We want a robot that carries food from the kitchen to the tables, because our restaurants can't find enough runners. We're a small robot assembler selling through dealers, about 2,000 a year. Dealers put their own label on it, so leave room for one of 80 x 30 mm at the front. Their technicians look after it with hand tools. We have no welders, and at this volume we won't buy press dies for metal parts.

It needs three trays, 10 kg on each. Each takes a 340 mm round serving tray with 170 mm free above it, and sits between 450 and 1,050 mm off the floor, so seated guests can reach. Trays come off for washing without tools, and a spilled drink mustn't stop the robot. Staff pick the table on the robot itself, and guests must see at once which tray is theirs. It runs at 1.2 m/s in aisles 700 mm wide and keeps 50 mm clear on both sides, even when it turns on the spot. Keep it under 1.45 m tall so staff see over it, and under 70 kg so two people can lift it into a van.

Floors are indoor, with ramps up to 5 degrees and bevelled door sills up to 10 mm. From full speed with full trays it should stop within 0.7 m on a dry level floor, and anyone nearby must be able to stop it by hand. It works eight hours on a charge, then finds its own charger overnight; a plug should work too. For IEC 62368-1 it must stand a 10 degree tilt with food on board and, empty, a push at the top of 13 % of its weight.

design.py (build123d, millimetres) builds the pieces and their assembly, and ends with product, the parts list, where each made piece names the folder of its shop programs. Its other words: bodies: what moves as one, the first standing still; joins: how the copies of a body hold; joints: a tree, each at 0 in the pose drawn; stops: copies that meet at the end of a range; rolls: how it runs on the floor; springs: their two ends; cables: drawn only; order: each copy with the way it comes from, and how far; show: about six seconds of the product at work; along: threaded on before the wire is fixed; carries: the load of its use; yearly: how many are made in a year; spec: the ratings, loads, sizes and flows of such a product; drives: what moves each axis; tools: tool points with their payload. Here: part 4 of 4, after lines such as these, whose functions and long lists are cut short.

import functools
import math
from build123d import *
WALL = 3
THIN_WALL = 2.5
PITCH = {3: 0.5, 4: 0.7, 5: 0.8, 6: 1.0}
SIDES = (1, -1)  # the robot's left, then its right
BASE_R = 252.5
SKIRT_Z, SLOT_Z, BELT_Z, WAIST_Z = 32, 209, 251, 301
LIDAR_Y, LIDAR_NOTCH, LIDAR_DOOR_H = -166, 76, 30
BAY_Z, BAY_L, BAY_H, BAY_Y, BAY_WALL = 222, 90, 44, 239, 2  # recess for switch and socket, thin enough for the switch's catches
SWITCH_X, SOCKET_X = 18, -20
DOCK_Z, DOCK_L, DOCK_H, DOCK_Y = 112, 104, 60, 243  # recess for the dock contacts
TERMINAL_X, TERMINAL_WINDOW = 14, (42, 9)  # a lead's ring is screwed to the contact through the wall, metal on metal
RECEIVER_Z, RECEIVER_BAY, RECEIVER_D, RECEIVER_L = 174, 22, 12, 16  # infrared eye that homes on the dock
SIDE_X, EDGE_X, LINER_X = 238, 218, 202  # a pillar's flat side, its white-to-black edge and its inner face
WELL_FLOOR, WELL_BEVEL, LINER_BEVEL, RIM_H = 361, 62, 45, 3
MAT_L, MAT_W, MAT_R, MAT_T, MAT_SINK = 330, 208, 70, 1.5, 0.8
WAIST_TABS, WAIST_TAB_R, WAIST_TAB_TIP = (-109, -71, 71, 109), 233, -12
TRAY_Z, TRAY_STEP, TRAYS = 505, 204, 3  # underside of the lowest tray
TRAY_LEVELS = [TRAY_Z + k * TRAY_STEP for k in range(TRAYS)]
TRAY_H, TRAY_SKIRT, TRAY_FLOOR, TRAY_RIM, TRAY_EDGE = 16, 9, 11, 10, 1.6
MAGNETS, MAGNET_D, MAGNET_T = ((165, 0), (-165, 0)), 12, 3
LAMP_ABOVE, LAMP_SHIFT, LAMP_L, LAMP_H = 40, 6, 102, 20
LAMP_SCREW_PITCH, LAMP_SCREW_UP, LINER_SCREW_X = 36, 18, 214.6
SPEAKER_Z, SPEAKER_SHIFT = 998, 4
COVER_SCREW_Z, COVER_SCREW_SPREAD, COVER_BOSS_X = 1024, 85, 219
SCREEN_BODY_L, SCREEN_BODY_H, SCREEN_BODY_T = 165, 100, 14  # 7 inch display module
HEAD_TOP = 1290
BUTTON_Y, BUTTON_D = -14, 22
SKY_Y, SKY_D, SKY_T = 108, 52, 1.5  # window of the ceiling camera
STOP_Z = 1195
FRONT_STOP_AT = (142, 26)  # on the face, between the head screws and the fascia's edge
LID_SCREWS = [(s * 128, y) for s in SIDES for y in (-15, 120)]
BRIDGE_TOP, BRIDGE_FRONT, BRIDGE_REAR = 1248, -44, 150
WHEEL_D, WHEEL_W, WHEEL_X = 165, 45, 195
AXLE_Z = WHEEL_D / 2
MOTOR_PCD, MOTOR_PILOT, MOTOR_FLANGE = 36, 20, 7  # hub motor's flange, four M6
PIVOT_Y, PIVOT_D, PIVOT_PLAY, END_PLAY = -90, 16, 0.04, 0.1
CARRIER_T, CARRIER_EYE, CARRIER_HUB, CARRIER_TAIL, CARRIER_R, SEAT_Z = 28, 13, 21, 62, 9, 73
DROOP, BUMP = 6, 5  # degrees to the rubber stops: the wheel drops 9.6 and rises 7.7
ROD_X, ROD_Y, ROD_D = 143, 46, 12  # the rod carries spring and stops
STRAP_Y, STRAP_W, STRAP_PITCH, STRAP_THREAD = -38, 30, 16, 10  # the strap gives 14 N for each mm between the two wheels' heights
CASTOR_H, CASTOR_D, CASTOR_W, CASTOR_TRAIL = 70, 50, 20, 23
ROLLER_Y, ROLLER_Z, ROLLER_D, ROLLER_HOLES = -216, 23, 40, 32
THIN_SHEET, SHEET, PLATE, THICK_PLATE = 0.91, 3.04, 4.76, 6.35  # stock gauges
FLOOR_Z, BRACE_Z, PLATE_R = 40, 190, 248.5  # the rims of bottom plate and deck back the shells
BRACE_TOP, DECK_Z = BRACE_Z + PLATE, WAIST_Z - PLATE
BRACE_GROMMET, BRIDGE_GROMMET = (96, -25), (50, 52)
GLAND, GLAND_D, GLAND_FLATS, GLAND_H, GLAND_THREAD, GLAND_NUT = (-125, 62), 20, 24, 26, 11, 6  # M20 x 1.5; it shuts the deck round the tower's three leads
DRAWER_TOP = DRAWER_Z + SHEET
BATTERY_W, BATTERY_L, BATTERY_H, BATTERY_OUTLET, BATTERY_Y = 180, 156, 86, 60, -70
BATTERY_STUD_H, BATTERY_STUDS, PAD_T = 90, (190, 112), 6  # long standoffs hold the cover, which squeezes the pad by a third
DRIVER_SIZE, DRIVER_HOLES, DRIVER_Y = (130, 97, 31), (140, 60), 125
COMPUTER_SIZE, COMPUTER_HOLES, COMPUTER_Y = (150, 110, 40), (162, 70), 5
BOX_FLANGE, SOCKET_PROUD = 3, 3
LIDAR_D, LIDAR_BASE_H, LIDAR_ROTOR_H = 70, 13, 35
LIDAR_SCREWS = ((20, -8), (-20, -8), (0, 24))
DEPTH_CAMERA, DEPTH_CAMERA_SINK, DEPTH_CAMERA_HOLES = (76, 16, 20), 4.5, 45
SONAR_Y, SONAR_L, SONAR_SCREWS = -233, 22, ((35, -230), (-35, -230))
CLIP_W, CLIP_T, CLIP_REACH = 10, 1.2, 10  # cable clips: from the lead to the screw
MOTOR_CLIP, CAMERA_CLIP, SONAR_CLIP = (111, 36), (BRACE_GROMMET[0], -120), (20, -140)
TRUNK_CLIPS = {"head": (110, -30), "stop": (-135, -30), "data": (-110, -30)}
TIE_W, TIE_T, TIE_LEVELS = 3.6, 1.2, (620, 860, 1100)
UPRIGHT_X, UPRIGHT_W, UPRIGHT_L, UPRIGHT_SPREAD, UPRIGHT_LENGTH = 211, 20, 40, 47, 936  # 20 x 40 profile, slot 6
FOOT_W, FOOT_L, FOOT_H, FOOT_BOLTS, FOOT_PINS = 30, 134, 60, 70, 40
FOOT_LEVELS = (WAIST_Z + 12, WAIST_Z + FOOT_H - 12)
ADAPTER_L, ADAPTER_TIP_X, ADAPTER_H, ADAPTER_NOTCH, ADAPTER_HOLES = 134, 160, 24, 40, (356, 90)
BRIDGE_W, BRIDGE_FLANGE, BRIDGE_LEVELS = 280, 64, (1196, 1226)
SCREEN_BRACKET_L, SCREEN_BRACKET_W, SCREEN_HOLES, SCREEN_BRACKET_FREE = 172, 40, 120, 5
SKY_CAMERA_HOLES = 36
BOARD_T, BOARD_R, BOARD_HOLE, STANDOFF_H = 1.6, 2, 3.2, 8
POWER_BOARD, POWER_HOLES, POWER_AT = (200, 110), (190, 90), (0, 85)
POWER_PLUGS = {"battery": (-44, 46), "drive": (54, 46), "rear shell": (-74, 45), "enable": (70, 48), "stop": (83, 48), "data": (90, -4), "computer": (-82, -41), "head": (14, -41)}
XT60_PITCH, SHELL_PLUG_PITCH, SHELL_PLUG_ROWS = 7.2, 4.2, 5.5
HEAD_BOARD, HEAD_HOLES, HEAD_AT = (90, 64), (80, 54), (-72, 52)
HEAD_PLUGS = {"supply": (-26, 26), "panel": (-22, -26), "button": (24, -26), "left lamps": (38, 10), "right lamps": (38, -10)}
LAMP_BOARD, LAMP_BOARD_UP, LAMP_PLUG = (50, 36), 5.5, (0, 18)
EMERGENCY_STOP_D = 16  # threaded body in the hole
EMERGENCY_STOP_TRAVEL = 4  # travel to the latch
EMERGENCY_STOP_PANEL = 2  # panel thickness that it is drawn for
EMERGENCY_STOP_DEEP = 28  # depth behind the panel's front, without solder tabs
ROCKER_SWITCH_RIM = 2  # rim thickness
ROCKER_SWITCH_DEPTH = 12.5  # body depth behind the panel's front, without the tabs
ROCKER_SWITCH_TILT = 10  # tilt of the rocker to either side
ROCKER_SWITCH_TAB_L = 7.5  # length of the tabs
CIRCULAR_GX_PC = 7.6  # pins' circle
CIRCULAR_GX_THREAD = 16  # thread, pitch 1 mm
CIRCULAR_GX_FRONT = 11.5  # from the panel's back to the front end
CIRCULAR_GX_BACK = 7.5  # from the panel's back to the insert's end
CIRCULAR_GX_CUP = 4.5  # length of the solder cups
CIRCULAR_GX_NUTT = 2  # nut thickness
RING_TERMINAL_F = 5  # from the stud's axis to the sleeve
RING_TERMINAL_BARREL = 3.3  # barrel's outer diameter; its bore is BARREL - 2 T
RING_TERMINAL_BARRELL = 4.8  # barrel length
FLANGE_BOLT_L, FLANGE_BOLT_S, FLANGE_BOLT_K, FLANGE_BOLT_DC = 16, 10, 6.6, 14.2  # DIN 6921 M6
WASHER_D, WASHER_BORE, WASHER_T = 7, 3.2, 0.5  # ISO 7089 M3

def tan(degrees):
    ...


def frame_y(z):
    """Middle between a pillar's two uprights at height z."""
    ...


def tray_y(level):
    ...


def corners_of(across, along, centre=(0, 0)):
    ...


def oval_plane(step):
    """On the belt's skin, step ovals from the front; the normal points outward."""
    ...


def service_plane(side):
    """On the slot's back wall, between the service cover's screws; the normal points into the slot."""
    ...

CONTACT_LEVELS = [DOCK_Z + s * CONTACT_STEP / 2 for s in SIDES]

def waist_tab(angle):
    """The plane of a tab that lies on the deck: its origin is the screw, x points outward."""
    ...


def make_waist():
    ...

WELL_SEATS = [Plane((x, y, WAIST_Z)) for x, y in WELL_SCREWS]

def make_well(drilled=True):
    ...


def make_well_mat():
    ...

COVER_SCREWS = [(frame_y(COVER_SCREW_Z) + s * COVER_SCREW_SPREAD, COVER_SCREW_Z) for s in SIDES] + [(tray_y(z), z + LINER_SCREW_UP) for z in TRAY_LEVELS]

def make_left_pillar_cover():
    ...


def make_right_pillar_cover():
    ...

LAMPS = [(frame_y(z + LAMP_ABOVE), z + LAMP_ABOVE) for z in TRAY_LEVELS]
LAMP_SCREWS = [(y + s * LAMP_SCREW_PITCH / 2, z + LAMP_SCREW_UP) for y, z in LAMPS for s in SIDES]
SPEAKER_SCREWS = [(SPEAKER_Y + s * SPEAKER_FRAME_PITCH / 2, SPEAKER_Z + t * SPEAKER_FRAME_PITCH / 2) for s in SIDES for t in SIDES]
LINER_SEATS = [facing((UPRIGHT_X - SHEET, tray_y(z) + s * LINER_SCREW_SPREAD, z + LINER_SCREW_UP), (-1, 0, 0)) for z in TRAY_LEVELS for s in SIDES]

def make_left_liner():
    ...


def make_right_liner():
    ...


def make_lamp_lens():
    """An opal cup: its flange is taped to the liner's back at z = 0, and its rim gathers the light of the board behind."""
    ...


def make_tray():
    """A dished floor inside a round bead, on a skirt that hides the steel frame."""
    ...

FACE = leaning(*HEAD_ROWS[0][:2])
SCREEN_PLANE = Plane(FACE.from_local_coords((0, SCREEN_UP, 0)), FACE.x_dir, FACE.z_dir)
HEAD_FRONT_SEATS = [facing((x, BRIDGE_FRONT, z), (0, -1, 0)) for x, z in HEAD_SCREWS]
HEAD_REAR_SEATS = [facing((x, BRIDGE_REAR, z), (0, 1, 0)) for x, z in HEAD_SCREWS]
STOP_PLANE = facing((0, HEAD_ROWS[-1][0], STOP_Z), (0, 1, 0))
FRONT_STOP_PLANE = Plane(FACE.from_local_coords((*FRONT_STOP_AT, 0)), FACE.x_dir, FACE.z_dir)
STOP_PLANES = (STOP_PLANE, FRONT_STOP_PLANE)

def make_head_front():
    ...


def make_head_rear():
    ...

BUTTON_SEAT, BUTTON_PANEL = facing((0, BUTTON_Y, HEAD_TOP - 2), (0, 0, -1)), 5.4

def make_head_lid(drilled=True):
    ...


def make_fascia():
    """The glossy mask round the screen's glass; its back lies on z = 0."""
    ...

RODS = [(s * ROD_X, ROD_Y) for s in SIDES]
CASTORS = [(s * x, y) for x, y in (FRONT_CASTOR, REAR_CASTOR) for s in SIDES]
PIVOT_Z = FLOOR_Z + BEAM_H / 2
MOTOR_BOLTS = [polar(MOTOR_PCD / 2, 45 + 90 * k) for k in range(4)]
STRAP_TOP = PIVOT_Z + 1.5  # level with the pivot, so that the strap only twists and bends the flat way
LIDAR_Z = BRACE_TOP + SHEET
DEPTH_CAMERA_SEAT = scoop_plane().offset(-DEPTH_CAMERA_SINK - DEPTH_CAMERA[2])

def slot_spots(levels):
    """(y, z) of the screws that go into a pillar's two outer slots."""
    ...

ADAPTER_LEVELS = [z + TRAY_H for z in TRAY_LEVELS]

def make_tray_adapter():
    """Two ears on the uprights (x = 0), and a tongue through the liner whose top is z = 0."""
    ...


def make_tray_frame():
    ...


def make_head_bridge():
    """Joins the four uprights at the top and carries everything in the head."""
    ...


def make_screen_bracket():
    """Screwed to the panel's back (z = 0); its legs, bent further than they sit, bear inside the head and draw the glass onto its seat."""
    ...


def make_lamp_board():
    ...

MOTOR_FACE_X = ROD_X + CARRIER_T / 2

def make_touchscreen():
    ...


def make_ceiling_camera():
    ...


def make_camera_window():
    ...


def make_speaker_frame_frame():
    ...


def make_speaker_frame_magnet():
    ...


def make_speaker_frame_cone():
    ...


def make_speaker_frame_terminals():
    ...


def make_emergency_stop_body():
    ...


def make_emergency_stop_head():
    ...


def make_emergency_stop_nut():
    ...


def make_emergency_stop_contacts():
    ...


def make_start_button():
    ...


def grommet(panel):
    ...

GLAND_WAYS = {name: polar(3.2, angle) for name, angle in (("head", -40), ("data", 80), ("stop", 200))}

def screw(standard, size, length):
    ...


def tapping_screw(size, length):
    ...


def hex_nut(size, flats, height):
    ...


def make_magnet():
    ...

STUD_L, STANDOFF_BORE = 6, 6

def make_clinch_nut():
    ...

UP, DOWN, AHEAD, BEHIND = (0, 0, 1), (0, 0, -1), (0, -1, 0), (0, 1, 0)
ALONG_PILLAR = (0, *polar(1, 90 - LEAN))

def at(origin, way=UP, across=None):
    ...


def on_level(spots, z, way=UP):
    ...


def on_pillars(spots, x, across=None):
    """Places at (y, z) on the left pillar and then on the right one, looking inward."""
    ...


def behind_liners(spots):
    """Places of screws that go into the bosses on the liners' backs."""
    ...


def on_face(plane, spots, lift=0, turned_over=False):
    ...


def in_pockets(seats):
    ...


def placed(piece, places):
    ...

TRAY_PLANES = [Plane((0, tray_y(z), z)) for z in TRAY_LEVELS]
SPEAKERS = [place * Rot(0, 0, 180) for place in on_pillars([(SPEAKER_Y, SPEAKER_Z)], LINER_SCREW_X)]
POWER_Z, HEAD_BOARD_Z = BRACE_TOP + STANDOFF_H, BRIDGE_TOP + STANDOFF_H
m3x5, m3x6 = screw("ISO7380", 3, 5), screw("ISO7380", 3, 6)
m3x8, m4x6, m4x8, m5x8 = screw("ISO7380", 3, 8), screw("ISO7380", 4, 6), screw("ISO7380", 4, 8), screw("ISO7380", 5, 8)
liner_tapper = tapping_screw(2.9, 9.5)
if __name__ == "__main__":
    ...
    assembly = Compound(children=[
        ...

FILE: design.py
        *placed(screw("ISO4762", 5, 35), on_pillars(slot_spots(FOOT_LEVELS), UPRIGHT_X - FOOT_W)),  # Upright screw
        Pos() * make_waist(),  # Waist-1
        *placed(m4x8, in_pockets([waist_tab(angle) for angle in WAIST_TABS])),  # Waist screw
        Pos() * make_well(),  # Well-1
        *placed(m4x8, in_pockets(WELL_SEATS)),  # Well screw
        Pos(0, 0, WELL_FLOOR - MAT_SINK) * make_well_mat(),  # Well mat-1
        *placed(make_tray_adapter(), [at((s * UPRIGHT_X, tray_y(z), z), UP, (s, 0, 0)) for s in SIDES for z in TRAY_LEVELS]),  # Tray adapter
        *placed(m5x8, on_pillars(slot_spots(ADAPTER_LEVELS), UPRIGHT_X - SHEET)),  # Adapter screw
        Pos() * make_left_liner(),  # Left liner-1
        Pos() * make_right_liner(),  # Right liner-1
        *placed(m3x6, on_pillars([(seat.origin.Y, seat.origin.Z) for seat in LINER_SEATS], UPRIGHT_X - SHEET - THIN_WALL)),  # Liner screw
        *placed(make_lamp_lens(), on_pillars([(y + LAMP_SHIFT, z) for y, z in LAMPS], LINER_X + THIN_WALL)),  # Lamp lens
        *placed(make_lamp_board(), on_pillars(LAMPS, LINER_SCREW_X)),  # Lamp board
        *placed(liner_tapper, behind_liners(LAMP_SCREWS)),  # Lamp screw
        *placed(make_speaker_frame_frame(), SPEAKERS),  # Speaker frame
        *placed(make_speaker_frame_magnet(), SPEAKERS),  # Speaker magnet
        *placed(make_speaker_frame_cone(), SPEAKERS),  # Speaker cone
        *placed(make_speaker_frame_terminals(), SPEAKERS),  # Speaker terminals
        *placed(liner_tapper, behind_liners(SPEAKER_SCREWS)),  # Speaker screw
        Pos() * make_left_pillar_cover(),  # Left pillar cover-1
        Pos() * make_right_pillar_cover(),  # Right pillar cover-1
        *placed(tapping_screw(3.5, 9.5), on_pillars(COVER_SCREWS, COVER_BOSS_X - THIN_WALL)),  # Pillar cover screw
        *placed(make_tray_frame(), [tray.location for tray in TRAY_PLANES]),  # Tray frame
        *placed(make_tray(), [tray.location for tray in TRAY_PLANES]),  # Tray
        *placed(make_magnet(), [place for tray in TRAY_PLANES for place in on_face(tray, MAGNETS, PLATE)]),  # Tray magnet
        *placed(m4x8, [place for tray in TRAY_PLANES for place in on_face(tray, corners_of(*ADAPTER_HOLES), PLATE)]),  # Frame screw
        Pos() * make_head_bridge(),  # Head bridge-1
        *placed(m5x8, on_pillars(slot_spots(BRIDGE_LEVELS), UPRIGHT_X - SHEET)),  # Bridge screw
        *placed(make_clinch_nut(), [at(seat.offset(-SHEET).origin, tuple(-seat.z_dir)) for seat in HEAD_FRONT_SEATS + HEAD_REAR_SEATS]),  # Clinch nut
        Pos(*BRIDGE_GROMMET, BRIDGE_TOP - SHEET) * grommet(SHEET),  # Bridge grommet-1
        Pos(0, SKY_Y, BRIDGE_TOP) * make_ceiling_camera(),  # Ceiling camera-1
        *placed(m3x6, on_level([(s * SKY_CAMERA_HOLES / 2, SKY_Y) for s in SIDES], BRIDGE_TOP + BOX_FLANGE)),  # Ceiling camera screw
        Pos() * make_head_lid(),  # Head lid-1
        *placed(tapping_screw(4.2, 13), on_level(LID_SCREWS, BRIDGE_TOP - SHEET, DOWN)),  # Lid screw
        Pos(0, SKY_Y, HEAD_TOP - SKY_T) * make_camera_window(),  # Camera window-1
        at(BUTTON_SEAT.origin) * make_start_button(),  # Start button-1
        BUTTON_SEAT.offset(BUTTON_PANEL).location * hex_nut(BUTTON_D, 25, 3),  # Button nut-1
        Pos() * make_head_front(),  # Head front-1
        Pos() * make_head_rear(),  # Head rear-1
        *placed(m4x8, in_pockets(HEAD_FRONT_SEATS + HEAD_REAR_SEATS)),  # Head screw
        SCREEN_PLANE.location * make_touchscreen(),  # Touchscreen-1
        SCREEN_PLANE.offset(-SCREEN_BODY_T).location * make_screen_bracket(),  # Screen bracket-1
        *placed(m4x6, on_face(SCREEN_PLANE, [(s * SCREEN_HOLES / 2, 0) for s in SIDES], -SCREEN_BODY_T - THIN_SHEET, True)),  # Screen screw
        FACE.location * make_fascia(),  # Fascia-1
        *placed(make_emergency_stop_body(), [plane.location for plane in STOP_PLANES]),  # Emergency stop body
        *placed(make_emergency_stop_head(), [plane.location for plane in STOP_PLANES]),  # Emergency stop button
        *placed(make_emergency_stop_nut(), [plane.offset(EMERGENCY_STOP_PANEL - WALL).location for plane in STOP_PLANES]),  # Emergency stop nut
        *placed(make_emergency_stop_contacts(), [plane.location for plane in STOP_PLANES]),  # Emergency stop contacts
    ])


# ================================================================ product
def each(material, finish, *names):
    return {name: {"folder": name.lower().replace(" ", "_"), "material": material, "finish": finish} for name in names}


def standard(size, *names, **more):
    return {name: {"bought": size, **more} for name in names}


def unit(sold_as, material, finish, grams, threads=()):
    return {"bought": sold_as, "material": material, "finish": finish, "grams": grams, **({"threads": list(threads)} if threads else {})}


def thread(size, spots, start, end, male=False, pitch=1):
    return [{"male": male, "d": size, "pitch": PITCH.get(size, pitch), "from": [x, y, start], "to": [x, y, end]} for x, y in spots]


def standoff_threads(size, height):
    return thread(size, ORIGIN, 0, -STUD_L, True) + thread(size, ORIGIN, height, height - STANDOFF_BORE)


def some(name, first=1, last=None):
    return [f"{name}-{k}" for k in range(first, (last or first) + 1)]


def share(name, count, which):
    """The copies of one side, tray or level, where each has count of them."""
    return some(name, which * count + 1, (which + 1) * count)


def put(copies, way=None, travel=40):
    return {"put": copies, **({"from": list(way), "travel": travel} if way else {})}


def aside(name, steps, way, travel):
    """A group that is built on the bench and then fitted."""
    return [{"group": name, "steps": steps}, put(["@" + name], way, travel)]


ORIGIN = [(0, 0)]
NAMES = ("left", "right")
CORNERS = ("front left", "front right", "rear left", "rear right")
HUB_MOTOR = "brushless hub servo motor 6.5 inch, 24 V 5 A, 5 N m, 180 rpm, direct drive, Hall sensors and 4096-count encoder, two 6003-2RS bearings, IP41"
CASTOR = "swivel castor, top plate 60 x 60, 50 x 20 polyurethane, 50 kg"
ROLLER = "fixed castor, top plate 60 x 44, 40 x 20 polyurethane, 40 kg"
LIDAR = "2D lidar scanner 25 m, 10 Hz, 5 V 2.5 W, with brushless motor and encoder"
STOP = "emergency stop button 16 mm, 30 mm head, twist release, 2 NC"
SPEAKER = "full-range loudspeaker 40 x 40 x 18, 4 ohm, 3 W"
ROCKER = "rectangular rocker switch 21 x 15, cut-out 19.2 x 13, 1-pole, 10 A"
INLET = "GX aviation connector, 16 mm panel socket, 2 pins, 125 V, 7 A"
LUG = "crimp ring terminal M3, red, 0.5-1.5 mm2"
CABLE_GLAND = "cable gland M20 x 1.5, nylon, IP68, with a slit insert for three 4 mm leads, sealing ring and locknut"
RECEIVER = "infrared dock receiver, two eyes, 38 kHz, 5 V 0.01 W, M12 barrel with nut"
FLANGE_BOLT = unit("hex flange bolt M6 x 16, class 8.8, zinc plated, DIN 6921", "steel, class 8.8", "zinc steel", 8.2, thread(6, ORIGIN, 0, -FLANGE_BOLT_L, True))
WHITE, BLACK = "#f2f2f2 plastic", "#1c1c1e plastic"

PIECES = {
    **each("ABS", WHITE, "Front skirt", "Sensor belt", "Rear shell", "Oval blank", "Service cover", "Waist", "Left pillar cover", "Right pillar cover"),
    **each("ABS", BLACK, "Well", "Left liner", "Right liner", "Head front", "Head rear", "Head lid"),
    **each("PC-ABS", BLACK, "Tray"),
    **each("PC", "#333336 plastic", "Fascia"),
    **each("PC", "#ffffff plastic", "Lamp lens"),
    **each("PP", "black plastic", "Wheel guard"),
    **each("rubber EPDM", "black rubber", "Well mat"),
    **each("rubber NR", "black rubber", "Bump ring"),
    **each("foam", "dark grey foam", "Battery pad"),
    **each("structural steel S355", "zinc steel", "Bottom plate"),
    **each("mild steel S235", "zinc steel", "Deck", "Front castor plate", "Rear castor plate", "Battery drawer", "Battery cover", "Rear bracket", "Nut bar"),
    **each("mild steel S235", "black paint", "Sensor bracket", "Tray adapter", "Tray frame"),
    **each("stainless steel 304", "stainless steel", "Cross brace"),
    **each("steel C45", "blackened steel", "Guide rod", "Pivot beam"),
    **each("spring steel", "blackened steel", "Suspension spring", "Roll strap"),
    **each("aluminium 6061-T6", "aluminium", "Castor block", "Upright block", "Lower post", "Upper post", "Wheel carrier"),
    **each("aluminium 6063-T6", "aluminium", "Upright", "Drawer rail"),
    **each("aluminium 5052-H32", "aluminium", "Head bridge"),
    **each("stainless spring steel 301", "stainless steel", "Screen bracket"),
    **each("brass C260", "nickel", "Dock contact"),
    **each("FR4", "green", "Power board", "Interface board", "Lamp board"),
    "Hub motor stator": unit(HUB_MOTOR, "steel", "steel", 1000, thread(6, MOTOR_BOLTS, 0, MOTOR_FLANGE)),
    "Hub motor rotor": unit(HUB_MOTOR, "aluminium", "black paint", 700),
    "Hub bearing inner ring": unit(HUB_MOTOR, "steel", "steel", 17),
    "Hub bearing outer ring": unit(HUB_MOTOR, "steel", "steel", 23),
    "Tyre": unit(HUB_MOTOR, "rubber", "black rubber", 420),
    "Guide bush": unit("flanged composite bush 16 x 18 x 12, flange 24", "mild steel strip with sintered bronze and PTFE lining", "tin-plated steel", 6.3),
    "Castor top": unit(CASTOR, "zinc steel", "zinc steel", 86),
    "Castor fork": unit(CASTOR, "zinc steel", "black paint", 93),
    "Castor wheel": unit(CASTOR, "polyurethane", "black plastic", 40),

    "Roller fork": unit(ROLLER, "zinc steel", "black paint", 105),
    "Threshold roller": unit(ROLLER, "polyurethane", "black plastic", 27),
    "Battery": unit("lithium-ion battery pack 7S8P, 25.9 V 28 Ah, with protection board (BMS), thermistor and fuel gauge on CAN", "lithium-ion cells", "#2060b0 plastic", 3800),
    "Motor driver": unit("two-channel hub servo driver 24 V, 15 A each, CAN, with watchdog, separate logic supply, two enable inputs and winding-short brake", "aluminium", "black paint", 450),
    "Navigation computer": unit("fanless navigation computer 12 V 20 W with inertial sensor, CAN, RS-485, USB and Ethernet", "aluminium", "dark grey paint", 850),
    "Lidar base": unit(LIDAR, "PC", "black plastic", 110, thread(3, LIDAR_SCREWS, 0, 7)),
    "Lidar rotor": unit(LIDAR, "PC", "black plastic", 70),
    "Depth camera": unit("structured-light depth camera, USB 5 V 2 W", "aluminium", "black plastic", 50, thread(3, [(s * DEPTH_CAMERA_HOLES / 2, 0) for s in SIDES], 0, 7)),
    "Sonar": unit("ultrasonic range sensor 40 kHz, 5 V 0.1 W, oval face", "ABS", "black plastic", 35),
    "Dock receiver": unit(RECEIVER, "PC", "black plastic", 4, thread(RECEIVER_D, ORIGIN, -RECEIVER_L, -0.5, True)),
    "Receiver nut": unit(RECEIVER, "PA6", "black plastic", 0.4, thread(RECEIVER_D, ORIGIN, 0, 3)),
    "Touchscreen": unit("Android touch panel 7 inch, 12 V 8 W, with Wi-Fi and 2 x 3 W amplifier", "glass", "#101820 plastic", 380, thread(4, [(s * SCREEN_HOLES / 2, 0) for s in SIDES], -SCREEN_BODY_T, 7 - SCREEN_BODY_T)),
    "Ceiling camera": unit("infrared marker camera, USB 5 V 1.5 W", "aluminium", "black plastic", 35),
    "Camera window": unit("infrared filter glass 52 x 1.5", "glass", "#20181c plastic", 8),
    "Speaker frame": unit(SPEAKER, "zinc steel", "zinc steel", 27),
    "Speaker magnet": unit(SPEAKER, "hard ferrite", "black ferrite", 16),
    "Speaker cone": {**unit(SPEAKER, "paper", "black paper", 0.8), "flexible": True},
    "Speaker terminals": unit(SPEAKER, "tinned brass on fibre board", "tin", 0.38),
    "Emergency stop body": unit(STOP, "PA6", "yellow plastic", 5, thread(EMERGENCY_STOP_D, ORIGIN, -9.5, -0.5, True)),
    "Emergency stop button": unit(STOP, "PA6", "red plastic", 6),
    "Emergency stop nut": unit(STOP, "PA6", "grey plastic", 1.5, thread(EMERGENCY_STOP_D, ORIGIN, -5.9, -2)),
    "Emergency stop contacts": unit(STOP, "PA6", "grey plastic", 5),
    "Start button": unit("flat piezo push button 22 mm, 24 V 0.2 A", "stainless steel", "stainless steel", 22, thread(BUTTON_D, ORIGIN, -20, -0.5, True)),
    "Button nut": unit("panel nut M22 x 1", "brass", "nickel", 4, thread(BUTTON_D, ORIGIN, 0, 3)),
    "Main switch": unit(ROCKER, "pa66", "black plastic", 3),
    "Main switch rocker": unit(ROCKER, "pa66", "black plastic", 1),
    "Charge socket": unit(INLET, "zinc alloy, nickel plated", "nickel", 9.6, thread(CIRCULAR_GX_THREAD, ORIGIN, 0, CIRCULAR_GX_FRONT, True)),
    "Socket insert": unit(INLET, "phenolic", "black plastic", 1.2),
    "Socket pins": unit(INLET, "brass, silver plated", "brass", 0.91),
    "Socket nut": unit(INLET, "brass, nickel plated", "nickel", 1.4, thread(CIRCULAR_GX_THREAD, ORIGIN, BAY_WALL, BAY_WALL + CIRCULAR_GX_NUTT)),
    "Ring terminal": unit(LUG, "copper, tinned", "tin", 0.42),
    "Terminal sleeve": unit(LUG, "pvc", "red plastic", 0.08),
    "Motor lead clip": unit("cable clip for a 5 mm lead, M4, nylon", "PA6", "black plastic", 0.6),
    "Lead clip": unit("cable clip for a 4 mm lead, M4, nylon", "PA6", "black plastic", 0.5),
    "Cable tie": {**unit("nylon tie 3.6 x 200", "PA6", "black plastic", 0.8), "flexible": True},
    "Cable gland": unit(CABLE_GLAND, "PA6", "grey plastic", 12, thread(GLAND_D, ORIGIN, 0, -GLAND_THREAD, True, 1.5)),
    "Gland nut": unit(CABLE_GLAND, "PA6", "grey plastic", 2, thread(GLAND_D, ORIGIN, 0, GLAND_NUT, pitch=1.5)),
    "Plate grommet": unit("rubber grommet for a 30 mm hole, 30 x 24, 5 mm panel", "rubber", "black rubber", 3),
    "Bridge grommet": unit("rubber grommet for a 30 mm hole, 30 x 24, 3 mm panel", "rubber", "black rubber", 3),
    "Long standoff": unit("male-female hexagon standoff M4 x 90 + 6, 7 across flats, steel", "steel", "zinc steel", 33, standoff_threads(4, BATTERY_STUD_H)),
    "Board standoff": unit("male-female hexagon standoff M3 x 8 + 6, 5.5 across flats, brass", "brass", "brass", 1.7, standoff_threads(3, STANDOFF_H)),
    "Locating pin": unit("slotted spring pin ISO 8752 5 x 40, heavy duty, 17.54 kN", "spring steel", "oiled spring steel", 3.7),
    "Pivot circlip": {**unit("shaft circlip DIN 471 16 x 1, groove 15.2 x 1.1", "spring steel", "blackened spring steel", 0.76), "flexible": True},
    **standard("MAGNET 12x3", "Tray magnet"),
    **standard("ISO7089 M3", "Contact washer", material="brass", finish="brass"),
    **standard("CLINCH M4", "Clinch nut"),
    # Every machine screw is bought with a nylon locking patch (DIN 267-28), which the standard's name leaves out
    **standard("ISO4762 M5x40", "Block bolt"),
    **standard("ISO4762 M5x12", "Strap screw"),
    **standard("ISO4762 M5x10", "Drawer screw"),
    **standard("ISO4762 M4x6", "Drawer stop screw"),
    **standard("ISO4762 M6x35", "Motor screw"),
    **standard("ISO4762 M5x35", "Upright screw"),
    **dict.fromkeys(("Rod screw", "Lower post screw", "Upper post screw", "Upright block screw", "Beam screw"), FLANGE_BOLT),
    **standard("ISO7380 M6x8", "Castor screw", "Roller screw"),
    **standard("ISO7380 M5x10", "Rail screw"),
    **standard("ISO7380 M5x8", "Adapter screw", "Bridge screw"),
    **standard("ISO7380 M4x10", "Rear bracket screw"),
    **standard("ISO7380 M4x8", "Guard screw", "Battery cover screw", "Driver screw", "Bracket screw", "Computer screw", "Clip screw", "Frame screw"),
    **standard("ISO7380 M4x8", "Skirt screw", "Belt screw", "Rear shell screw", "Waist screw", "Well screw"),
    **standard("ISO7380 M4x8", "Head screw", finish="blackened steel"),
    **standard("ISO7380 M4x6", "Screen screw"),
    **standard("ISO7380 M3x8", "Lidar screw", "Depth camera screw", "Sonar screw", "Contact screw"),
    **standard("ISO7380 M3x6", "Board screw", "Ceiling camera screw", "Terminal screw"),
    **standard("ISO7380 M3x6", "Liner screw", finish="blackened steel"),
    **standard("ISO7380 M3x5", "Service screw", finish="blackened steel"),
    **standard("INSERT M3x3", "Service insert"),
    **standard("TAPPING 2.9x9.5", "Lamp screw", "Speaker screw", finish="blackened steel"),
    **standard("TAPPING 3.5x9.5", "Pillar cover screw", finish="blackened steel"),
    **standard("TAPPING 4.2x13", "Lid screw"),
}

BODIES = {"frame": ["Bottom plate-1"], "roller": ["Threshold roller-1"], "lidar rotor": ["Lidar rotor-1"], "stop button": ["Emergency stop button-1"], "front stop button": ["Emergency stop button-2"], "rocker": ["Main switch rocker-1"]}
JOINTS = [
    {"name": "roller", "type": "hinge", "on": "frame", "moves": "roller", "at": [0, ROLLER_Y, ROLLER_Z], "axis": [1, 0, 0]},
    {"name": "lidar", "type": "hinge", "on": "frame", "moves": "lidar rotor", "at": [0, LIDAR_Y, LIDAR_Z + LIDAR_BASE_H + 4], "axis": UP},
    {"name": "stop button", "type": "slide", "on": "frame", "moves": "stop button", "at": list(STOP_PLANE.origin), "axis": AHEAD, "range": [0, EMERGENCY_STOP_TRAVEL]},  # it latches, and a twist lets it go
    {"name": "front stop button", "type": "slide", "on": "frame", "moves": "front stop button", "at": list(FRONT_STOP_PLANE.origin), "axis": tuple(-FACE.z_dir), "range": [0, EMERGENCY_STOP_TRAVEL]},
    {"name": "main switch", "type": "hinge", "on": "frame", "moves": "rocker", "at": [SWITCH_X, BAY_Y + ROCKER_SWITCH_RIM / 2, BAY_Z], "axis": DOWN, "range": [0, 2 * ROCKER_SWITCH_TILT]},
]
STOPS = []
SPRINGS = [{"copy": "Roll strap-1", "from": ["left carrier", [ROD_X, STRAP_Y, STRAP_TOP]], "to": ["right carrier", [-ROD_X, STRAP_Y, STRAP_TOP]]}]
for k, (s, name) in enumerate(zip(SIDES, NAMES)):
    carrier = some("Wheel carrier", k + 1)
    BODIES[f"{name} carrier"] = carrier + some("Hub motor stator", k + 1) + share("Hub bearing inner ring", 2, k) + share("Motor screw", 4, k) + share("Guide bush", 2, k) + share("Strap screw", 2, k)
    BODIES[f"{name} wheel"] = some("Hub motor rotor", k + 1) + some("Tyre", k + 1) + share("Hub bearing outer ring", 2, k)
    JOINTS += [
        {"name": f"{name} suspension", "type": "hinge", "on": "frame", "moves": f"{name} carrier", "at": [s * ROD_X, PIVOT_Y, PIVOT_Z], "axis": [1, 0, 0], "range": [-DROOP, BUMP], "holds_by": "load"},
        {"name": f"{name} wheel", "type": "hinge", "on": f"{name} carrier", "moves": f"{name} wheel", "at": [s * WHEEL_X, 0, AXLE_Z], "axis": [1, 0, 0]},
    ]
    STOPS += [{"joint": f"{name} suspension", "at": end, "between": carrier + some("Bump ring", k + first)} for end, first in ((-DROOP, 1), (BUMP, 3))]
    SPRINGS.append({"copy": f"Suspension spring-{k + 1}", "from": ["frame", [*RODS[k], BRACE_Z]], "to": [f"{name} carrier", [*RODS[k], SEAT_Z]]})
for k, ((x, y), name) in enumerate(zip(CASTORS, CORNERS), 1):
    BODIES |= {f"{name} fork": some("Castor fork", k), f"{name} castor": some("Castor wheel", k)}
    JOINTS += [
        {"name": f"{name} swivel", "type": "hinge", "on": "frame", "moves": f"{name} fork", "at": [x, y, CASTOR_H - 8], "axis": UP},
        {"name": f"{name} castor", "type": "hinge", "on": f"{name} fork", "moves": f"{name} castor", "at": [x, y + CASTOR_TRAIL, CASTOR_D / 2], "axis": [1, 0, 0]},
    ]

PINNED = some("Castor block", 1, 4) + ["Pivot beam-1"] + some("Upright block", 1, 2)
JOINS = [
    *[[pin, piece, "press"] for k, piece in enumerate(PINNED) for pin in share("Locating pin", 2, k)],
    *[[clip, "Pivot beam-1", "snap"] for clip in some("Pivot circlip", 1, 2)],
    *[[magnet, f"{piece}-{k + 1}", how] for k in range(TRAYS) for magnet in share("Tray magnet", 2, k) for piece, how in (("Tray", "glue"), ("Tray frame", "magnet"))],
    *[[f"Guide bush-{k + 1}", f"Wheel carrier-{k // 2 + 1}", "press"] for k in range(4)],  # sold oversize for an H7 seat and drawn at the nominal size
    *[[nut, "Head bridge-1", "press"] for nut in some("Clinch nut", 1, 8)],  # the sheet flows into the shank's undercut
    *[[blank, "Sensor belt-1", "glue"] for blank in some("Oval blank", 1, 4)],  # solvent cement
    *[[insert, "Sensor belt-1", "press"] for insert in some("Service insert", 1, 4)],  # knurled and melted in
    *[[lens, f"{name.capitalize()} liner-1", "glue"] for k, name in enumerate(NAMES) for lens in share("Lamp lens", TRAYS, k)],  # transfer tape
    *[[stop, seat, "glue"] for stop, seat in zip(some("Bump ring", 1, 4), 2 * ["Bottom plate-1"] + some("Guide rod", 1, 2))],  # self-adhesive
    *[[tie, f"Upright-{2 * k + 2}", "tie"] for k in range(2) for tie in share("Cable tie", len(TIE_LEVELS), k)],
    ["Battery pad-1", "Battery cover-1", "glue"],  # self-adhesive
    ["Fascia-1", "Head front-1", "glue"],  # transfer tape
    ["Camera window-1", "Head lid-1", "glue"],  # a ring of tape
    ["Well mat-1", "Well-1", "glue"],  # self-adhesive; it seals the screw pockets
    ["Well-1", "Waist-1", "glue"],  # a bead of sealant along both rims sheds spills over the outside
    ["Main switch-1", "Rear shell-1", "snap"],
    ["Socket insert-1", "Charge socket-1", "crimp"],  # as sold
]


def pinned(k):
    """A block or the beam, with its two pins driven in."""
    return [put([PINNED[k]]), put(share("Locating pin", 2, k), DOWN, 50)]


def base_order():
    steps = [put(["Bottom plate-1"])]
    for k in range(4):
        steps += aside(f"block {k + 1}", pinned(k), UP, 40)
    for row, plate in enumerate(("Front castor plate", "Rear castor plate")):
        bench = [put(some(plate)), *[put([f"Castor {part}-{2 * row + k}" for part in ("top", "fork", "wheel")], DOWN) for k in (1, 2)], put(share("Castor screw", 8, row), DOWN, 80)]
        bench += [] if row else [put(["Roller fork-1", "Threshold roller-1"], DOWN), put(some("Roller screw", 1, 4), DOWN, 80)]
        steps += aside(plate.lower(), bench, UP, 90)
    steps += [put(some("Block bolt", 1, 8), DOWN, 60), put(some("Bump ring", 1, 2), UP)]
    axle = pinned(4)
    for k, (s, name) in enumerate(zip(SIDES, NAMES)):
        motor, out, inward = some("Hub motor stator", k + 1) + share("Hub bearing inner ring", 2, k) + BODIES[f"{name} wheel"], (s, 0, 0), (-s, 0, 0)
        bench = [put(some("Wheel carrier", k + 1)), put(some("Guide bush", 2 * k + 1), out), put(some("Guide bush", 2 * k + 2), inward), put(motor, out), put(share("Motor screw", 4, k), inward, 50)]
        steps += [{"group": f"{name} drive", "steps": bench}]
        axle += [put([f"@{name} drive"], out), put(some("Pivot circlip", k + 1), out, 10)]
    steps += [*aside("axle", axle + [put(["Roll strap-1"], DOWN), put(some("Strap screw", 1, 4), DOWN)], UP, 120), put(some("Beam screw", 1, 4), DOWN)]
    for k in (1, 2):
        steps += aside(f"rod {k}", [put(some("Guide rod", k)), put(some("Bump ring", k + 2), DOWN, 100)], UP, 150)
    steps += [put(some("Rod screw", 1, 2), DOWN), put(some("Suspension spring", 1, 2), UP, 130), put(some("Drawer rail", 1, 2), UP), put(some("Rail screw", 1, 4), UP)]
    steps += [put(some("Wheel guard", 1, 2), UP, 160), put(some("Guard screw", 1, 4), UP, 160), put(some("Lower post", 1, 6), UP, 160), put(some("Lower post screw", 1, 6), DOWN)]
    bench = [put(["Cross brace-1"]), put(["Plate grommet-1"], UP), put(some("Board standoff", 1, 6), UP), put(["Power board-1"], UP), put(some("Board screw", 1, 6), UP)]
    bench += [put(["Lead clip-1"] + some("Motor lead clip", 1, 2), DOWN), put(some("Clip screw", 1, 3), DOWN)]
    steps += aside("brace", bench + [put(some("Upper post", 1, 6), UP), put(some("Upper post screw", 1, 6), DOWN)], UP, 60)
    steps += [put(some("Lower post screw", 7, 12) + some("Rod screw", 3, 4), UP, 120)]
    view = tuple(DEPTH_CAMERA_SEAT.z_dir)
    bench = [put(["Sensor bracket-1"]), put(["Depth camera-1"], view), put(some("Depth camera screw", 1, 2), [-v for v in view]), put(["Lidar base-1", "Lidar rotor-1"], UP), put(some("Lidar screw", 1, 3), DOWN)]
    steps += aside("sensors", bench, UP, 140)
    steps += [put(some("Bracket screw", 1, 2), UP, 120), put(["Front skirt-1"], AHEAD, 270), put(some("Skirt screw", 1, 4), UP, 120), put(some("Skirt screw", 5, 6), DOWN)]
    belt = [put(["Sensor belt-1"]), *[{"put": some("Oval blank", k), "path": [list(oval_plane(step).z_dir * -8), [0, 0, 60]]} for k, step in enumerate((-2, -1, 1, 2), 1)]]
    for k, s in enumerate(SIDES):
        out = tuple(service_plane(s).z_dir)
        belt += [put(share("Service insert", 2, k), out), put(some("Service cover", k + 1), DOWN, 50), put(share("Service screw", 2, k), out)]
    bench = [put(["Deck-1"]), put(["Cable gland-1"], UP), put(["Gland nut-1"], DOWN), put(some("Lead clip", 3, 5), UP), put(some("Clip screw", 5, 7), UP)]
    for k, (s, name) in enumerate(zip(SIDES, NAMES)):  # a pillar's frame is screwed together lying flat
        steps += [{"group": f"{name} foot", "steps": pinned(5 + k)}]
        flat = [put(some("Upright", 2 * k + 1)), put([f"@{name} foot"], (-s, 0, 0)), put(some("Upright", 2 * k + 2), (s, 0, 0)), put(share("Nut bar", 2, k), ALONG_PILLAR, UPRIGHT_LENGTH + 10)]
        steps += [{"group": f"{name} pillar", "steps": flat + [put(share("Upright screw", 4, k), (-s, 0, 0), 50)]}]
        bench += [put([f"@{name} pillar"], UP), put(share("Upright block screw", 2, k), DOWN)]
    bench += [put(["Sonar-1", "Navigation computer-1", "Rear bracket-2", "Lead clip-2"], DOWN), put(some("Sonar screw", 1, 2) + some("Computer screw", 1, 4) + ["Clip screw-4"], DOWN, 60), put(some("Rear bracket screw", 3, 4), UP)]
    steps += [{"group": "belt", "steps": belt}, *aside("deck", bench + [put(["@belt"], AHEAD, 270), put(some("Belt screw", 1, 4), DOWN, 100)], UP, 100)]
    return steps + [put(some("Upper post screw", 7, 12), UP, 80)]


def tower_order():
    inward = [(-s, 0, 0) for s in SIDES]
    steps = [put(["Waist-1"], ALONG_PILLAR, 950), put(some("Waist screw", 1, 4), UP, 60)]
    steps += [put(["Well-1"], ALONG_PILLAR, 950), put(some("Well screw", 1, 4), UP, 80), put(["Well mat-1"], UP)]
    for k, way in enumerate(inward):
        steps += [put(share("Tray adapter", 3, k), way), put(share("Adapter screw", 6, k), way), {"put": share("Cable tie", 3, k), "in_place": "tied"}]
    bench = [put(["Head bridge-1"]), put(some("Clinch nut", 1, 4), BEHIND, 15), put(some("Clinch nut", 5, 8), AHEAD, 15), put(["Bridge grommet-1", "Ceiling camera-1"] + some("Board standoff", 7, 10), UP)]
    steps += aside("bridge", bench + [put(["Interface board-1"], UP), put(some("Board screw", 7, 10) + some("Ceiling camera screw", 1, 2), UP, 50)], UP, 70)
    for k, (name, way) in enumerate(zip(NAMES, inward)):
        out, side = [-v for v in way], name.capitalize()
        bench = [put(some(f"{side} liner")), put(share("Lamp lens", 3, k), out), put(share("Lamp board", 3, k), out)]
        bench += [put([f"Speaker {part}-{k + 1}" for part in ("frame", "magnet", "cone", "terminals")], out), put(share("Lamp screw", 6, k) + share("Speaker screw", 4, k), out)]
        steps += [put(share("Bridge screw", 4, k), way), *aside(f"{name} liner", bench, way, 80), put(share("Liner screw", 6, k), way, 60)]
        steps += [put(some(f"{side} pillar cover"), out), put(share("Pillar cover screw", 5, k), way, 70)]
    for k in range(TRAYS):
        steps += [put(some("Tray frame", k + 1), AHEAD, 480), put(share("Frame screw", 4, k), UP)]
    bench = [put(["Head lid-1"]), put(["Camera window-1", "Start button-1"], UP), put(["Button nut-1"], DOWN)]
    steps += [*aside("lid", bench, UP, 60), put(some("Lid screw", 1, 4), DOWN, 80)]
    view, back = tuple(FACE.z_dir), tuple(-FACE.z_dir)
    bench = [put(["Head front-1"]), put(["Touchscreen-1"], view), put(["Screen bracket-1"], back), put(some("Screen screw", 1, 2), back)]
    bench += [put(["Emergency stop body-2", "Emergency stop button-2"], view, 50), put(["Emergency stop nut-2"], back), put(["Emergency stop contacts-2"], back)]
    steps += [*aside("face", bench, AHEAD, 150), put(some("Head screw", 1, 4), AHEAD, 70), put(["Fascia-1"], view)]
    bench = [put(["Head rear-1"]), put(["Emergency stop body-1", "Emergency stop button-1"], BEHIND, 50), put(["Emergency stop nut-1"], AHEAD), put(["Emergency stop contacts-1"], AHEAD)]
    steps += [*aside("back of the head", bench, BEHIND, 150), put(some("Head screw", 5, 8), BEHIND, 60)]
    for k in range(TRAYS):
        steps += [{"group": f"tray {k + 1}", "steps": [put(some("Tray", k + 1)), put(share("Tray magnet", 2, k), DOWN)]}, {"put": [f"@tray {k + 1}"], "path": [[0, 0, 12], [0, -480, 0]]}]
    return steps


def closing_order():
    """Pack and driver go into the finished robot, and the rear shell closes it."""
    bench = [put(["Battery drawer-1"]), put(some("Long standoff", 1, 4) + ["Motor driver-1"], UP), put(some("Driver screw", 1, 4), UP), put(["Battery-1"], UP, 100), put(["@battery cover"], UP), put(some("Battery cover screw", 1, 4), UP)]
    bench += [put(some("Drawer stop screw", 1, 2), DOWN), put(["Rear bracket-1"], DOWN, 50), put(some("Drawer screw", 1, 2), BEHIND)]
    steps = [{"group": "battery cover", "steps": [put(["Battery cover-1"]), put(["Battery pad-1"], DOWN)]}, *aside("drawer", bench, BEHIND, 490), put(some("Rear bracket screw", 1, 2), DOWN)]
    bench = [put(["Rear shell-1"]), put(["Main switch-1", "Main switch rocker-1"], BEHIND), put(["Charge socket-1", "Socket insert-1", "Socket pins-1"], AHEAD), put(some("Dock contact", 1, 2) + ["Socket nut-1"], BEHIND)]
    bench += [put(some("Contact washer", 1, 6), AHEAD), *[put([f"Ring terminal-{k}", f"Terminal sleeve-{k}"], AHEAD) for k in (1, 2)], put(some("Contact screw", 1, 4) + some("Terminal screw", 1, 2), AHEAD)]
    bench += [put(["Dock receiver-1"], BEHIND), put(["Receiver nut-1"], AHEAD)]
    return steps + [*aside("rear shell", bench, BEHIND, 270), put(some("Rear shell screw", 1, 6), BEHIND, 50)]


def way_points(diameter, corners, body="frame"):
    """Points and directions of a cable that runs straight between corners and takes each on a radius of 3.5 diameters."""
    spots = [Vector(corner) for corner in corners]
    ways = [(b - a).normalized() for a, b in zip(spots, spots[1:])]
    points = [(spots[0], ways[0])]
    for spot, before, after in zip(spots[1:], ways, ways[1:]):
        reach = 3.5 * diameter * max(tan(before.get_angle(after) / 2), 0.5)
        points += [(spot - before * reach, before), (spot + after * reach, after)]
    return [[body, [round(v, 2) for v in spot], [round(v, 4) for v in way]] for spot, way in [*points, (spots[-1], ways[-1])]]


def cable(diameter, colour, *corners):
    return {"d": diameter, "finish": f"{colour} rubber", "through": way_points(diameter, corners)}


def power_plug(name, height, pin=0, row=0):
    """The last two corners of a lead that drops from height onto a plug of the power board."""
    x, y = (u + v for u, v in zip(POWER_AT, POWER_PLUGS[name]))
    return [(x + pin, y + row, height), (x + pin, y + row, POWER_Z + BOARD_T + 1)]


def head_plug(name, pin=0, height=HEAD_BOARD_Z + 20):
    x, y = (u + v for u, v in zip(HEAD_AT, HEAD_PLUGS[name]))
    return [(x, y + pin, height), (x, y + pin, HEAD_BOARD_Z + BOARD_T + 1)]


def through(hole, shift, start, end):
    return [(hole[0] + shift[0], hole[1] + shift[1], z) for z in (start, end)]


def up_pillar(x, shift, start, end):
    return [(x, frame_y(z) + shift, z) for z in (start, end)]


def clipped(clip, z, way=1):
    """The corners on either side of a clip that a lead passes along way * y."""
    return [(clip[0], clip[1] + way * run, z) for run in (-20, 20)]

def harness():
    front, rear, ahead = COMPUTER_Y - COMPUTER_SIZE[1] / 2, COMPUTER_Y + COMPUTER_SIZE[1] / 2, -UPRIGHT_SPREAD - UPRIGHT_L / 2 - 2.2
    port, sound = (SCREEN_PLANE.from_local_coords((0, -drop, -SCREEN_BODY_T)) for drop in (35, 27))
    driver_z, driver_rear, computer_z = DRAWER_TOP + DRIVER_SIZE[2] / 2, DRIVER_Y + DRIVER_SIZE[1] / 2, DECK_Z - COMPUTER_SIZE[2] / 2
    pack_y, pack_z, in_clip = BATTERY_Y + BATTERY_W / 2, DRAWER_TOP + BATTERY_OUTLET, 2 + CLIP_T
    eye = DEPTH_CAMERA_SEAT.from_local_coords((DEPTH_CAMERA[0] / 2, 0, DEPTH_CAMERA[2] / 2))
    tab_y, cup_y = BAY_Y - ROCKER_SWITCH_DEPTH - ROCKER_SWITCH_TAB_L, BAY_Y - BAY_WALL - CIRCULAR_GX_BACK - CIRCULAR_GX_CUP
    lug_x, lug_y = TERMINAL_X - RING_TERMINAL_F - RING_TERMINAL_BARRELL + 1, DOCK_Y - WASHER_T - RING_TERMINAL_BARREL / 2

    def trunk(name, start, over, x, top):
        """Through the gland, along the deck through a clip, and up the front of an upright."""
        clip, crest = TRUNK_CLIPS[name], WAIST_Z + GLAND_H + 17
        deck = [*through(GLAND, GLAND_WAYS[name], start, crest), (clip[0], 24, crest), *clipped(clip, WAIST_Z + in_clip, -1), (clip[0], -84, over)]
        return [*deck, *up_pillar(x, ahead - 8, over, over + 50), *up_pillar(x, ahead, over + 110, top)]

    def shell_plug(column, row):
        """From behind the brace onto a way of the rear shell's plug."""
        drop = power_plug("rear shell", 236 - 2 * row, column * SHELL_PLUG_PITCH, row * SHELL_PLUG_ROWS / 2)
        return [(drop[0][0], 160 - 2 * row, drop[0][2]), *drop]

    leads = []
    for s, colour, tab, level in ((-1, "red", 0, CONTACT_LEVELS[0]), (1, "black", 7, CONTACT_LEVELS[1])):
        pole = s * XT60_PITCH / 2
        pack, drive = power_plug("battery", 240, pole), power_plug("drive", 240, pole)
        switch, socket, dock = shell_plug(-1.5 - s / 2, -1), shell_plug(1, s), shell_plug(2, s)
        tab, cup = SWITCH_X + tab, SOCKET_X + s * CIRCULAR_GX_PC / 2
        leads += [
            cable(3.5, colour, (pole, pack_y, pack_z), (pole, 60, pack_z), (pack[0][0], 158, pack_z), (pack[0][0], 158, 240), *pack),
            cable(3.5, colour, (12 + pole, driver_rear, driver_z), (12 + pole, 192, driver_z), (drive[0][0], 170, 240), *drive),
            # The rear shell's leads hang in loops, so that it comes away far enough to pull their one plug.
            cable(2.2, "red", (tab, tab_y, BAY_Z), (tab, 204, BAY_Z), (tab, 204, 152 - 2 * s), (switch[0][0], 204, 152 - 2 * s), *switch),
            cable(2.2, colour, (cup, cup_y, BAY_Z), (cup, 196, BAY_Z), (cup, 196, 166 - 2 * s), (socket[0][0], 176, 166 - 2 * s), *socket),
            cable(2.2, colour, (lug_x, lug_y, level), (-14, lug_y, level), (-14, 222, level), (dock[0][0], 214 + 3 * s, level), (dock[0][0], 186 + 3 * s, level), *dock),
        ]
    leads += [
        cable(3, "grey", (0, DOCK_Y - RECEIVER_L, RECEIVER_Z), (0, 212, RECEIVER_Z), (0, 212, 140), (shell_plug(0, 1)[0][0], 196, 140), *shell_plug(0, 1)),
        cable(3, "grey", (8.5, pack_y, pack_z), (8.5, 45, pack_z), (8.5, 45, driver_z), (8.5, driver_rear - DRIVER_SIZE[1], driver_z)),
        cable(4, "grey", (-5, driver_rear, driver_z), (-5, 192, driver_z), (-5, 170, computer_z), (-5, rear, computer_z)),
        cable(4, "yellow", (29, driver_rear, driver_z), (29, 192, driver_z), (power_plug("enable", 0)[0][0], 170, 234), *power_plug("enable", 234)),
        cable(4, "grey", *power_plug("data", computer_z)[::-1], (29, 84, computer_z), (29, rear, computer_z)),
        cable(4, "grey", (-7, LIDAR_Y + LIDAR_D / 2 - 1, LIDAR_Z + 5), (-7, -85, LIDAR_Z + 5), (-7, -85, computer_z), (-7, front, computer_z)),
        cable(4, "grey", eye, (56, eye.Y, eye.Z), (56, -200, eye.Z), (CAMERA_CLIP[0], -175, eye.Z), *clipped(CAMERA_CLIP, BRACE_Z - in_clip), (CAMERA_CLIP[0], -60, 170), *through(BRACE_GROMMET, (0, 0), 170, 232), (CAMERA_CLIP[0], COMPUTER_Y, computer_z), (COMPUTER_SIZE[0] / 2, COMPUTER_Y, computer_z)),
        cable(4, "grey", (SONAR_CLIP[0], SONAR_Y + SONAR_L / 2, computer_z), (SONAR_CLIP[0], -200, computer_z), *clipped(SONAR_CLIP, DECK_Z - in_clip), (SONAR_CLIP[0], -80, computer_z), (SONAR_CLIP[0], front, computer_z)),
        cable(4, "black", *power_plug("computer", 244)[::-1], (-28, 100, 244), (-28, 100, computer_z), (-28, rear, computer_z)),
        cable(4, "black", *power_plug("head", 238)[::-1], *trunk("head", 238, 320, 221, 1165), (170, -14, 1165), *through(BRIDGE_GROMMET, (0, 8), 1165, HEAD_BOARD_Z + 20), *head_plug("supply")),
        cable(4, "yellow", *power_plug("stop", 250)[::-1], *trunk("stop", 250, 326, -218.8, 1165), (0, -10, 1165), (0, 90, STOP_Z), STOP_PLANE.offset(-EMERGENCY_STOP_DEEP).origin),
        cable(4, "yellow", FRONT_STOP_PLANE.offset(-EMERGENCY_STOP_DEEP).origin, (FRONT_STOP_AT[0], 90, STOP_Z + 10), (6, 110, STOP_Z), (6, STOP_PLANE.origin.Y - EMERGENCY_STOP_DEEP, STOP_Z)),
        cable(4, "blue", (-COMPUTER_SIZE[0] / 2, COMPUTER_Y, computer_z), (-105, COMPUTER_Y, computer_z), *trunk("data", 268, 320, -223.2, port.Z), (-40, -15, port.Z), (-40, port.Y, port.Z)),
        cable(4, "black", (BRIDGE_GROMMET[0], port.Y, port.Z), *through(BRIDGE_GROMMET, (0, -8), port.Z, HEAD_BOARD_Z + 20), *head_plug("panel")),
        cable(3, "grey", (BRIDGE_GROMMET[0] + 8, port.Y, port.Z), *through(BRIDGE_GROMMET, (8, 0), port.Z, BRIDGE_TOP + 14), (BRIDGE_GROMMET[0] + 8, SKY_Y, BRIDGE_TOP + 14), (13, SKY_Y, BRIDGE_TOP + 14)),
        cable(2.4, "grey", (-BUTTON_D / 2, BUTTON_Y, HEAD_TOP - 19), (-48, BUTTON_Y, HEAD_TOP - 19), *head_plug("button")),
    ]
    for s, name in zip(SIDES, NAMES):
        x, loop_y, under = s * MOTOR_CLIP[0], -40, BRACE_Z - 2.5 - CLIP_T  # the motor's lead flexes in a loop between carrier and clip
        moving = way_points(5, [(s * (MOTOR_FACE_X - 4), 0, AXLE_Z), (x, 0, AXLE_Z), (x, loop_y / 2, AXLE_Z)], f"{name} carrier")
        fixed = way_points(5, [(x, loop_y, 125), (x, loop_y, 166), *clipped((x, MOTOR_CLIP[1]), under), (x, 85, driver_z), (x, DRIVER_Y, driver_z), (s * DRIVER_SIZE[0] / 2, DRIVER_Y, driver_z)])
        leads.append({"d": 5, "finish": "black rubber", "through": moving + fixed})
        for pin, colour in ((3, "red"), (-3, "black")):
            leads.append(cable(1.6, colour, *up_pillar(s * (LINER_SCREW_X + 9.3), SPEAKER_SHIFT - 1 + pin, SPEAKER_Z + 17.5, sound.Z), (s * (72 - pin), 20 + pin, sound.Z), (s * (72 - pin), sound.Y, sound.Z)))
        for k, (y, z) in enumerate(LAMPS):
            x, z, turn = s * (228 - 2.2 * k), z + LAMP_PLUG[1], 1158 - 4 * k
            for pin, colour in ((1, "red"), (-1, "black")):
                height = HEAD_BOARD_Z + 16 + 2 * s * (1 - k)
                rise = through(BRIDGE_GROMMET, (2.5 * s * (1 - k) - 2.5, s * (2 + pin)), turn, height)
                start = [(s * (LINER_SCREW_X + 1), y + s * pin, z), (x, y + s * pin, z)]
                leads.append(cable(1.3, colour, *start, *up_pillar(x, s * 0.8 * pin - 25.3, z + 36, turn), *rise, *head_plug(f"{name} lamps", s * (4 - 4 * k + pin), height)))
    return leads


def sprung(left, right):
    return {"left suspension": left, "right suspension": right}


REVERSING = {f"{name} swivel": math.copysign(180, x) for name, (x, _) in zip(CORNERS, CASTORS)}
PAYLOAD_KG = 10
product = {
    "name": "Three-tray restaurant delivery robot",
    "yearly": 2000,
    "pieces": PIECES,
    "bodies": BODIES,
    "joins": JOINS,
    "joints": JOINTS,
    "stops": STOPS,
    "springs": SPRINGS,
    "drives": [
        *[{"joint": f"{name} wheel", "by": [f"Hub motor stator-{k}", f"Hub motor rotor-{k}"], "rated": 5, "peak": 12, "speed": 1080, "brake": False} for k, name in enumerate(NAMES, 1)],  # the peak is that of 12 A; there is no holding brake
        {"joint": "lidar", "by": ["Lidar base-1", "Lidar rotor-1"], "rated": 0.01, "peak": 0.03, "speed": 3600, "brake": False},
    ],
    "tools": [{"on": f"Tray-{k}", "at": [0, tray_y(z), z + TRAY_FLOOR], "payload_kg": PAYLOAD_KG} for k, z in enumerate(TRAY_LEVELS, 1)],
    "carries": [{"on": [tray], "newtons": 10 * PAYLOAD_KG} for tray in some("Tray", 1, TRAYS)],
    "rolls": {"along": AHEAD, "wheels": [[f"{name} wheel", f"Tyre-{k}"] for k, name in enumerate(NAMES, 1)] + [[f"{name} castor", f"Castor wheel-{k}"] for k, name in enumerate(CORNERS, 1)]},
    # Rails, all from the power board:
    #   25.9 V battery, 28 Ah, 30 A fuse, red and black 4 mm2; charged at 29.4 V 4 A from socket or dock, each behind a diode, with a 7.5 A fuse.
    #     The board's controller reads both inlets and the dock receiver; a live socket also holds the first relay open by a transistor of its own.
    #     A bleed resistor on each inlet, and one on the drive rail, takes the diodes' leakage.
    #   25.9 V drive, 10 A rated and 24 A peak, through two relays in series to the servo driver; red and black 4 mm2.
    #     The first closes onto 22 ohm (1.3 A) and charges the driver; the second then bridges that resistor. The controller reads the rail behind each, and so finds a welded contact.
    #     The two stop buttons are wired in series (yellow leads); each of their two circuits feeds one relay's coil and one enable input of the driver, and is read. After a stop the relays stay open until the start button is pressed.
    #   25.9 V switched, 5 A fuse and main switch: both converters, the stop buttons, and the driver's logic (yellow lead with the enables), so that CAN and encoders live through a stop.
    #   12 V 3 A to the navigation computer, and 12 V 3 A up the left pillar to the interface board; black two-core leads.
    #   5 V from the computer's ports to lidar (0.5 A), depth camera (0.4 A) and sonar; from the touch panel to the ceiling camera; from the power board to the dock receiver; grey leads.
    # Each hub motor's phases, Hall sensors and encoder reach the driver in one lead through its axle. CAN runs from the computer to the driver and on to the pack's gauge; RS-485 to the power board.
    # With the stop pressed the driver shorts the windings: the loaded robot creeps at 0.1 m/s on 5 degrees. Switched off, it rolls freely.
    # The touch panel takes 12 V and a serial line from the interface board and Ethernet (blue, right pillar) from the computer; it drives both speakers.
    # The interface board reads the start button and switches the six tray lamps, each on a red and a black lead.
    # A plated hole of the power board ties the ground to the brace, and through the posts to deck and bottom plate.
    "cables": harness(),
    # Service: behind the rear shell lie fuses, power board, computer, the skirt's upper screws and the drawer with pack and driver; the drawer comes right out with its bracket.
    # With the drawer out, a hub motor comes off its carrier and drops through the bottom plate.
    "order": base_order() + tower_order() + closing_order(),
    "show": [
        {"move": {"main switch": 2 * ROCKER_SWITCH_TILT}, "seconds": 0.3},
        {"move": {"roll": 350, "lidar": 720, "roller": 180, **sprung(BUMP - 1, BUMP - 1)}, "seconds": 1, "steady": True},
        {"move": {"roll": 900, "lidar": 1800, **sprung(0, 0)}, "seconds": 1.5, "steady": True},
        {"light": True, "move": {"lidar": 2520}, "seconds": 1, "steady": True},
        {"move": {"roll": 800, "lidar": 2880, **REVERSING}, "seconds": 0.5, "steady": True},
        {"light": False, "move": {"roll": 0, "lidar": 4320}, "seconds": 2, "steady": True},
    ],
    "spec": {"size": [2 * BASE_R, None, HEAD_TOP], "grams": 52000, "volts": 25.9, "watts": 60, "run_hours": 8},
}
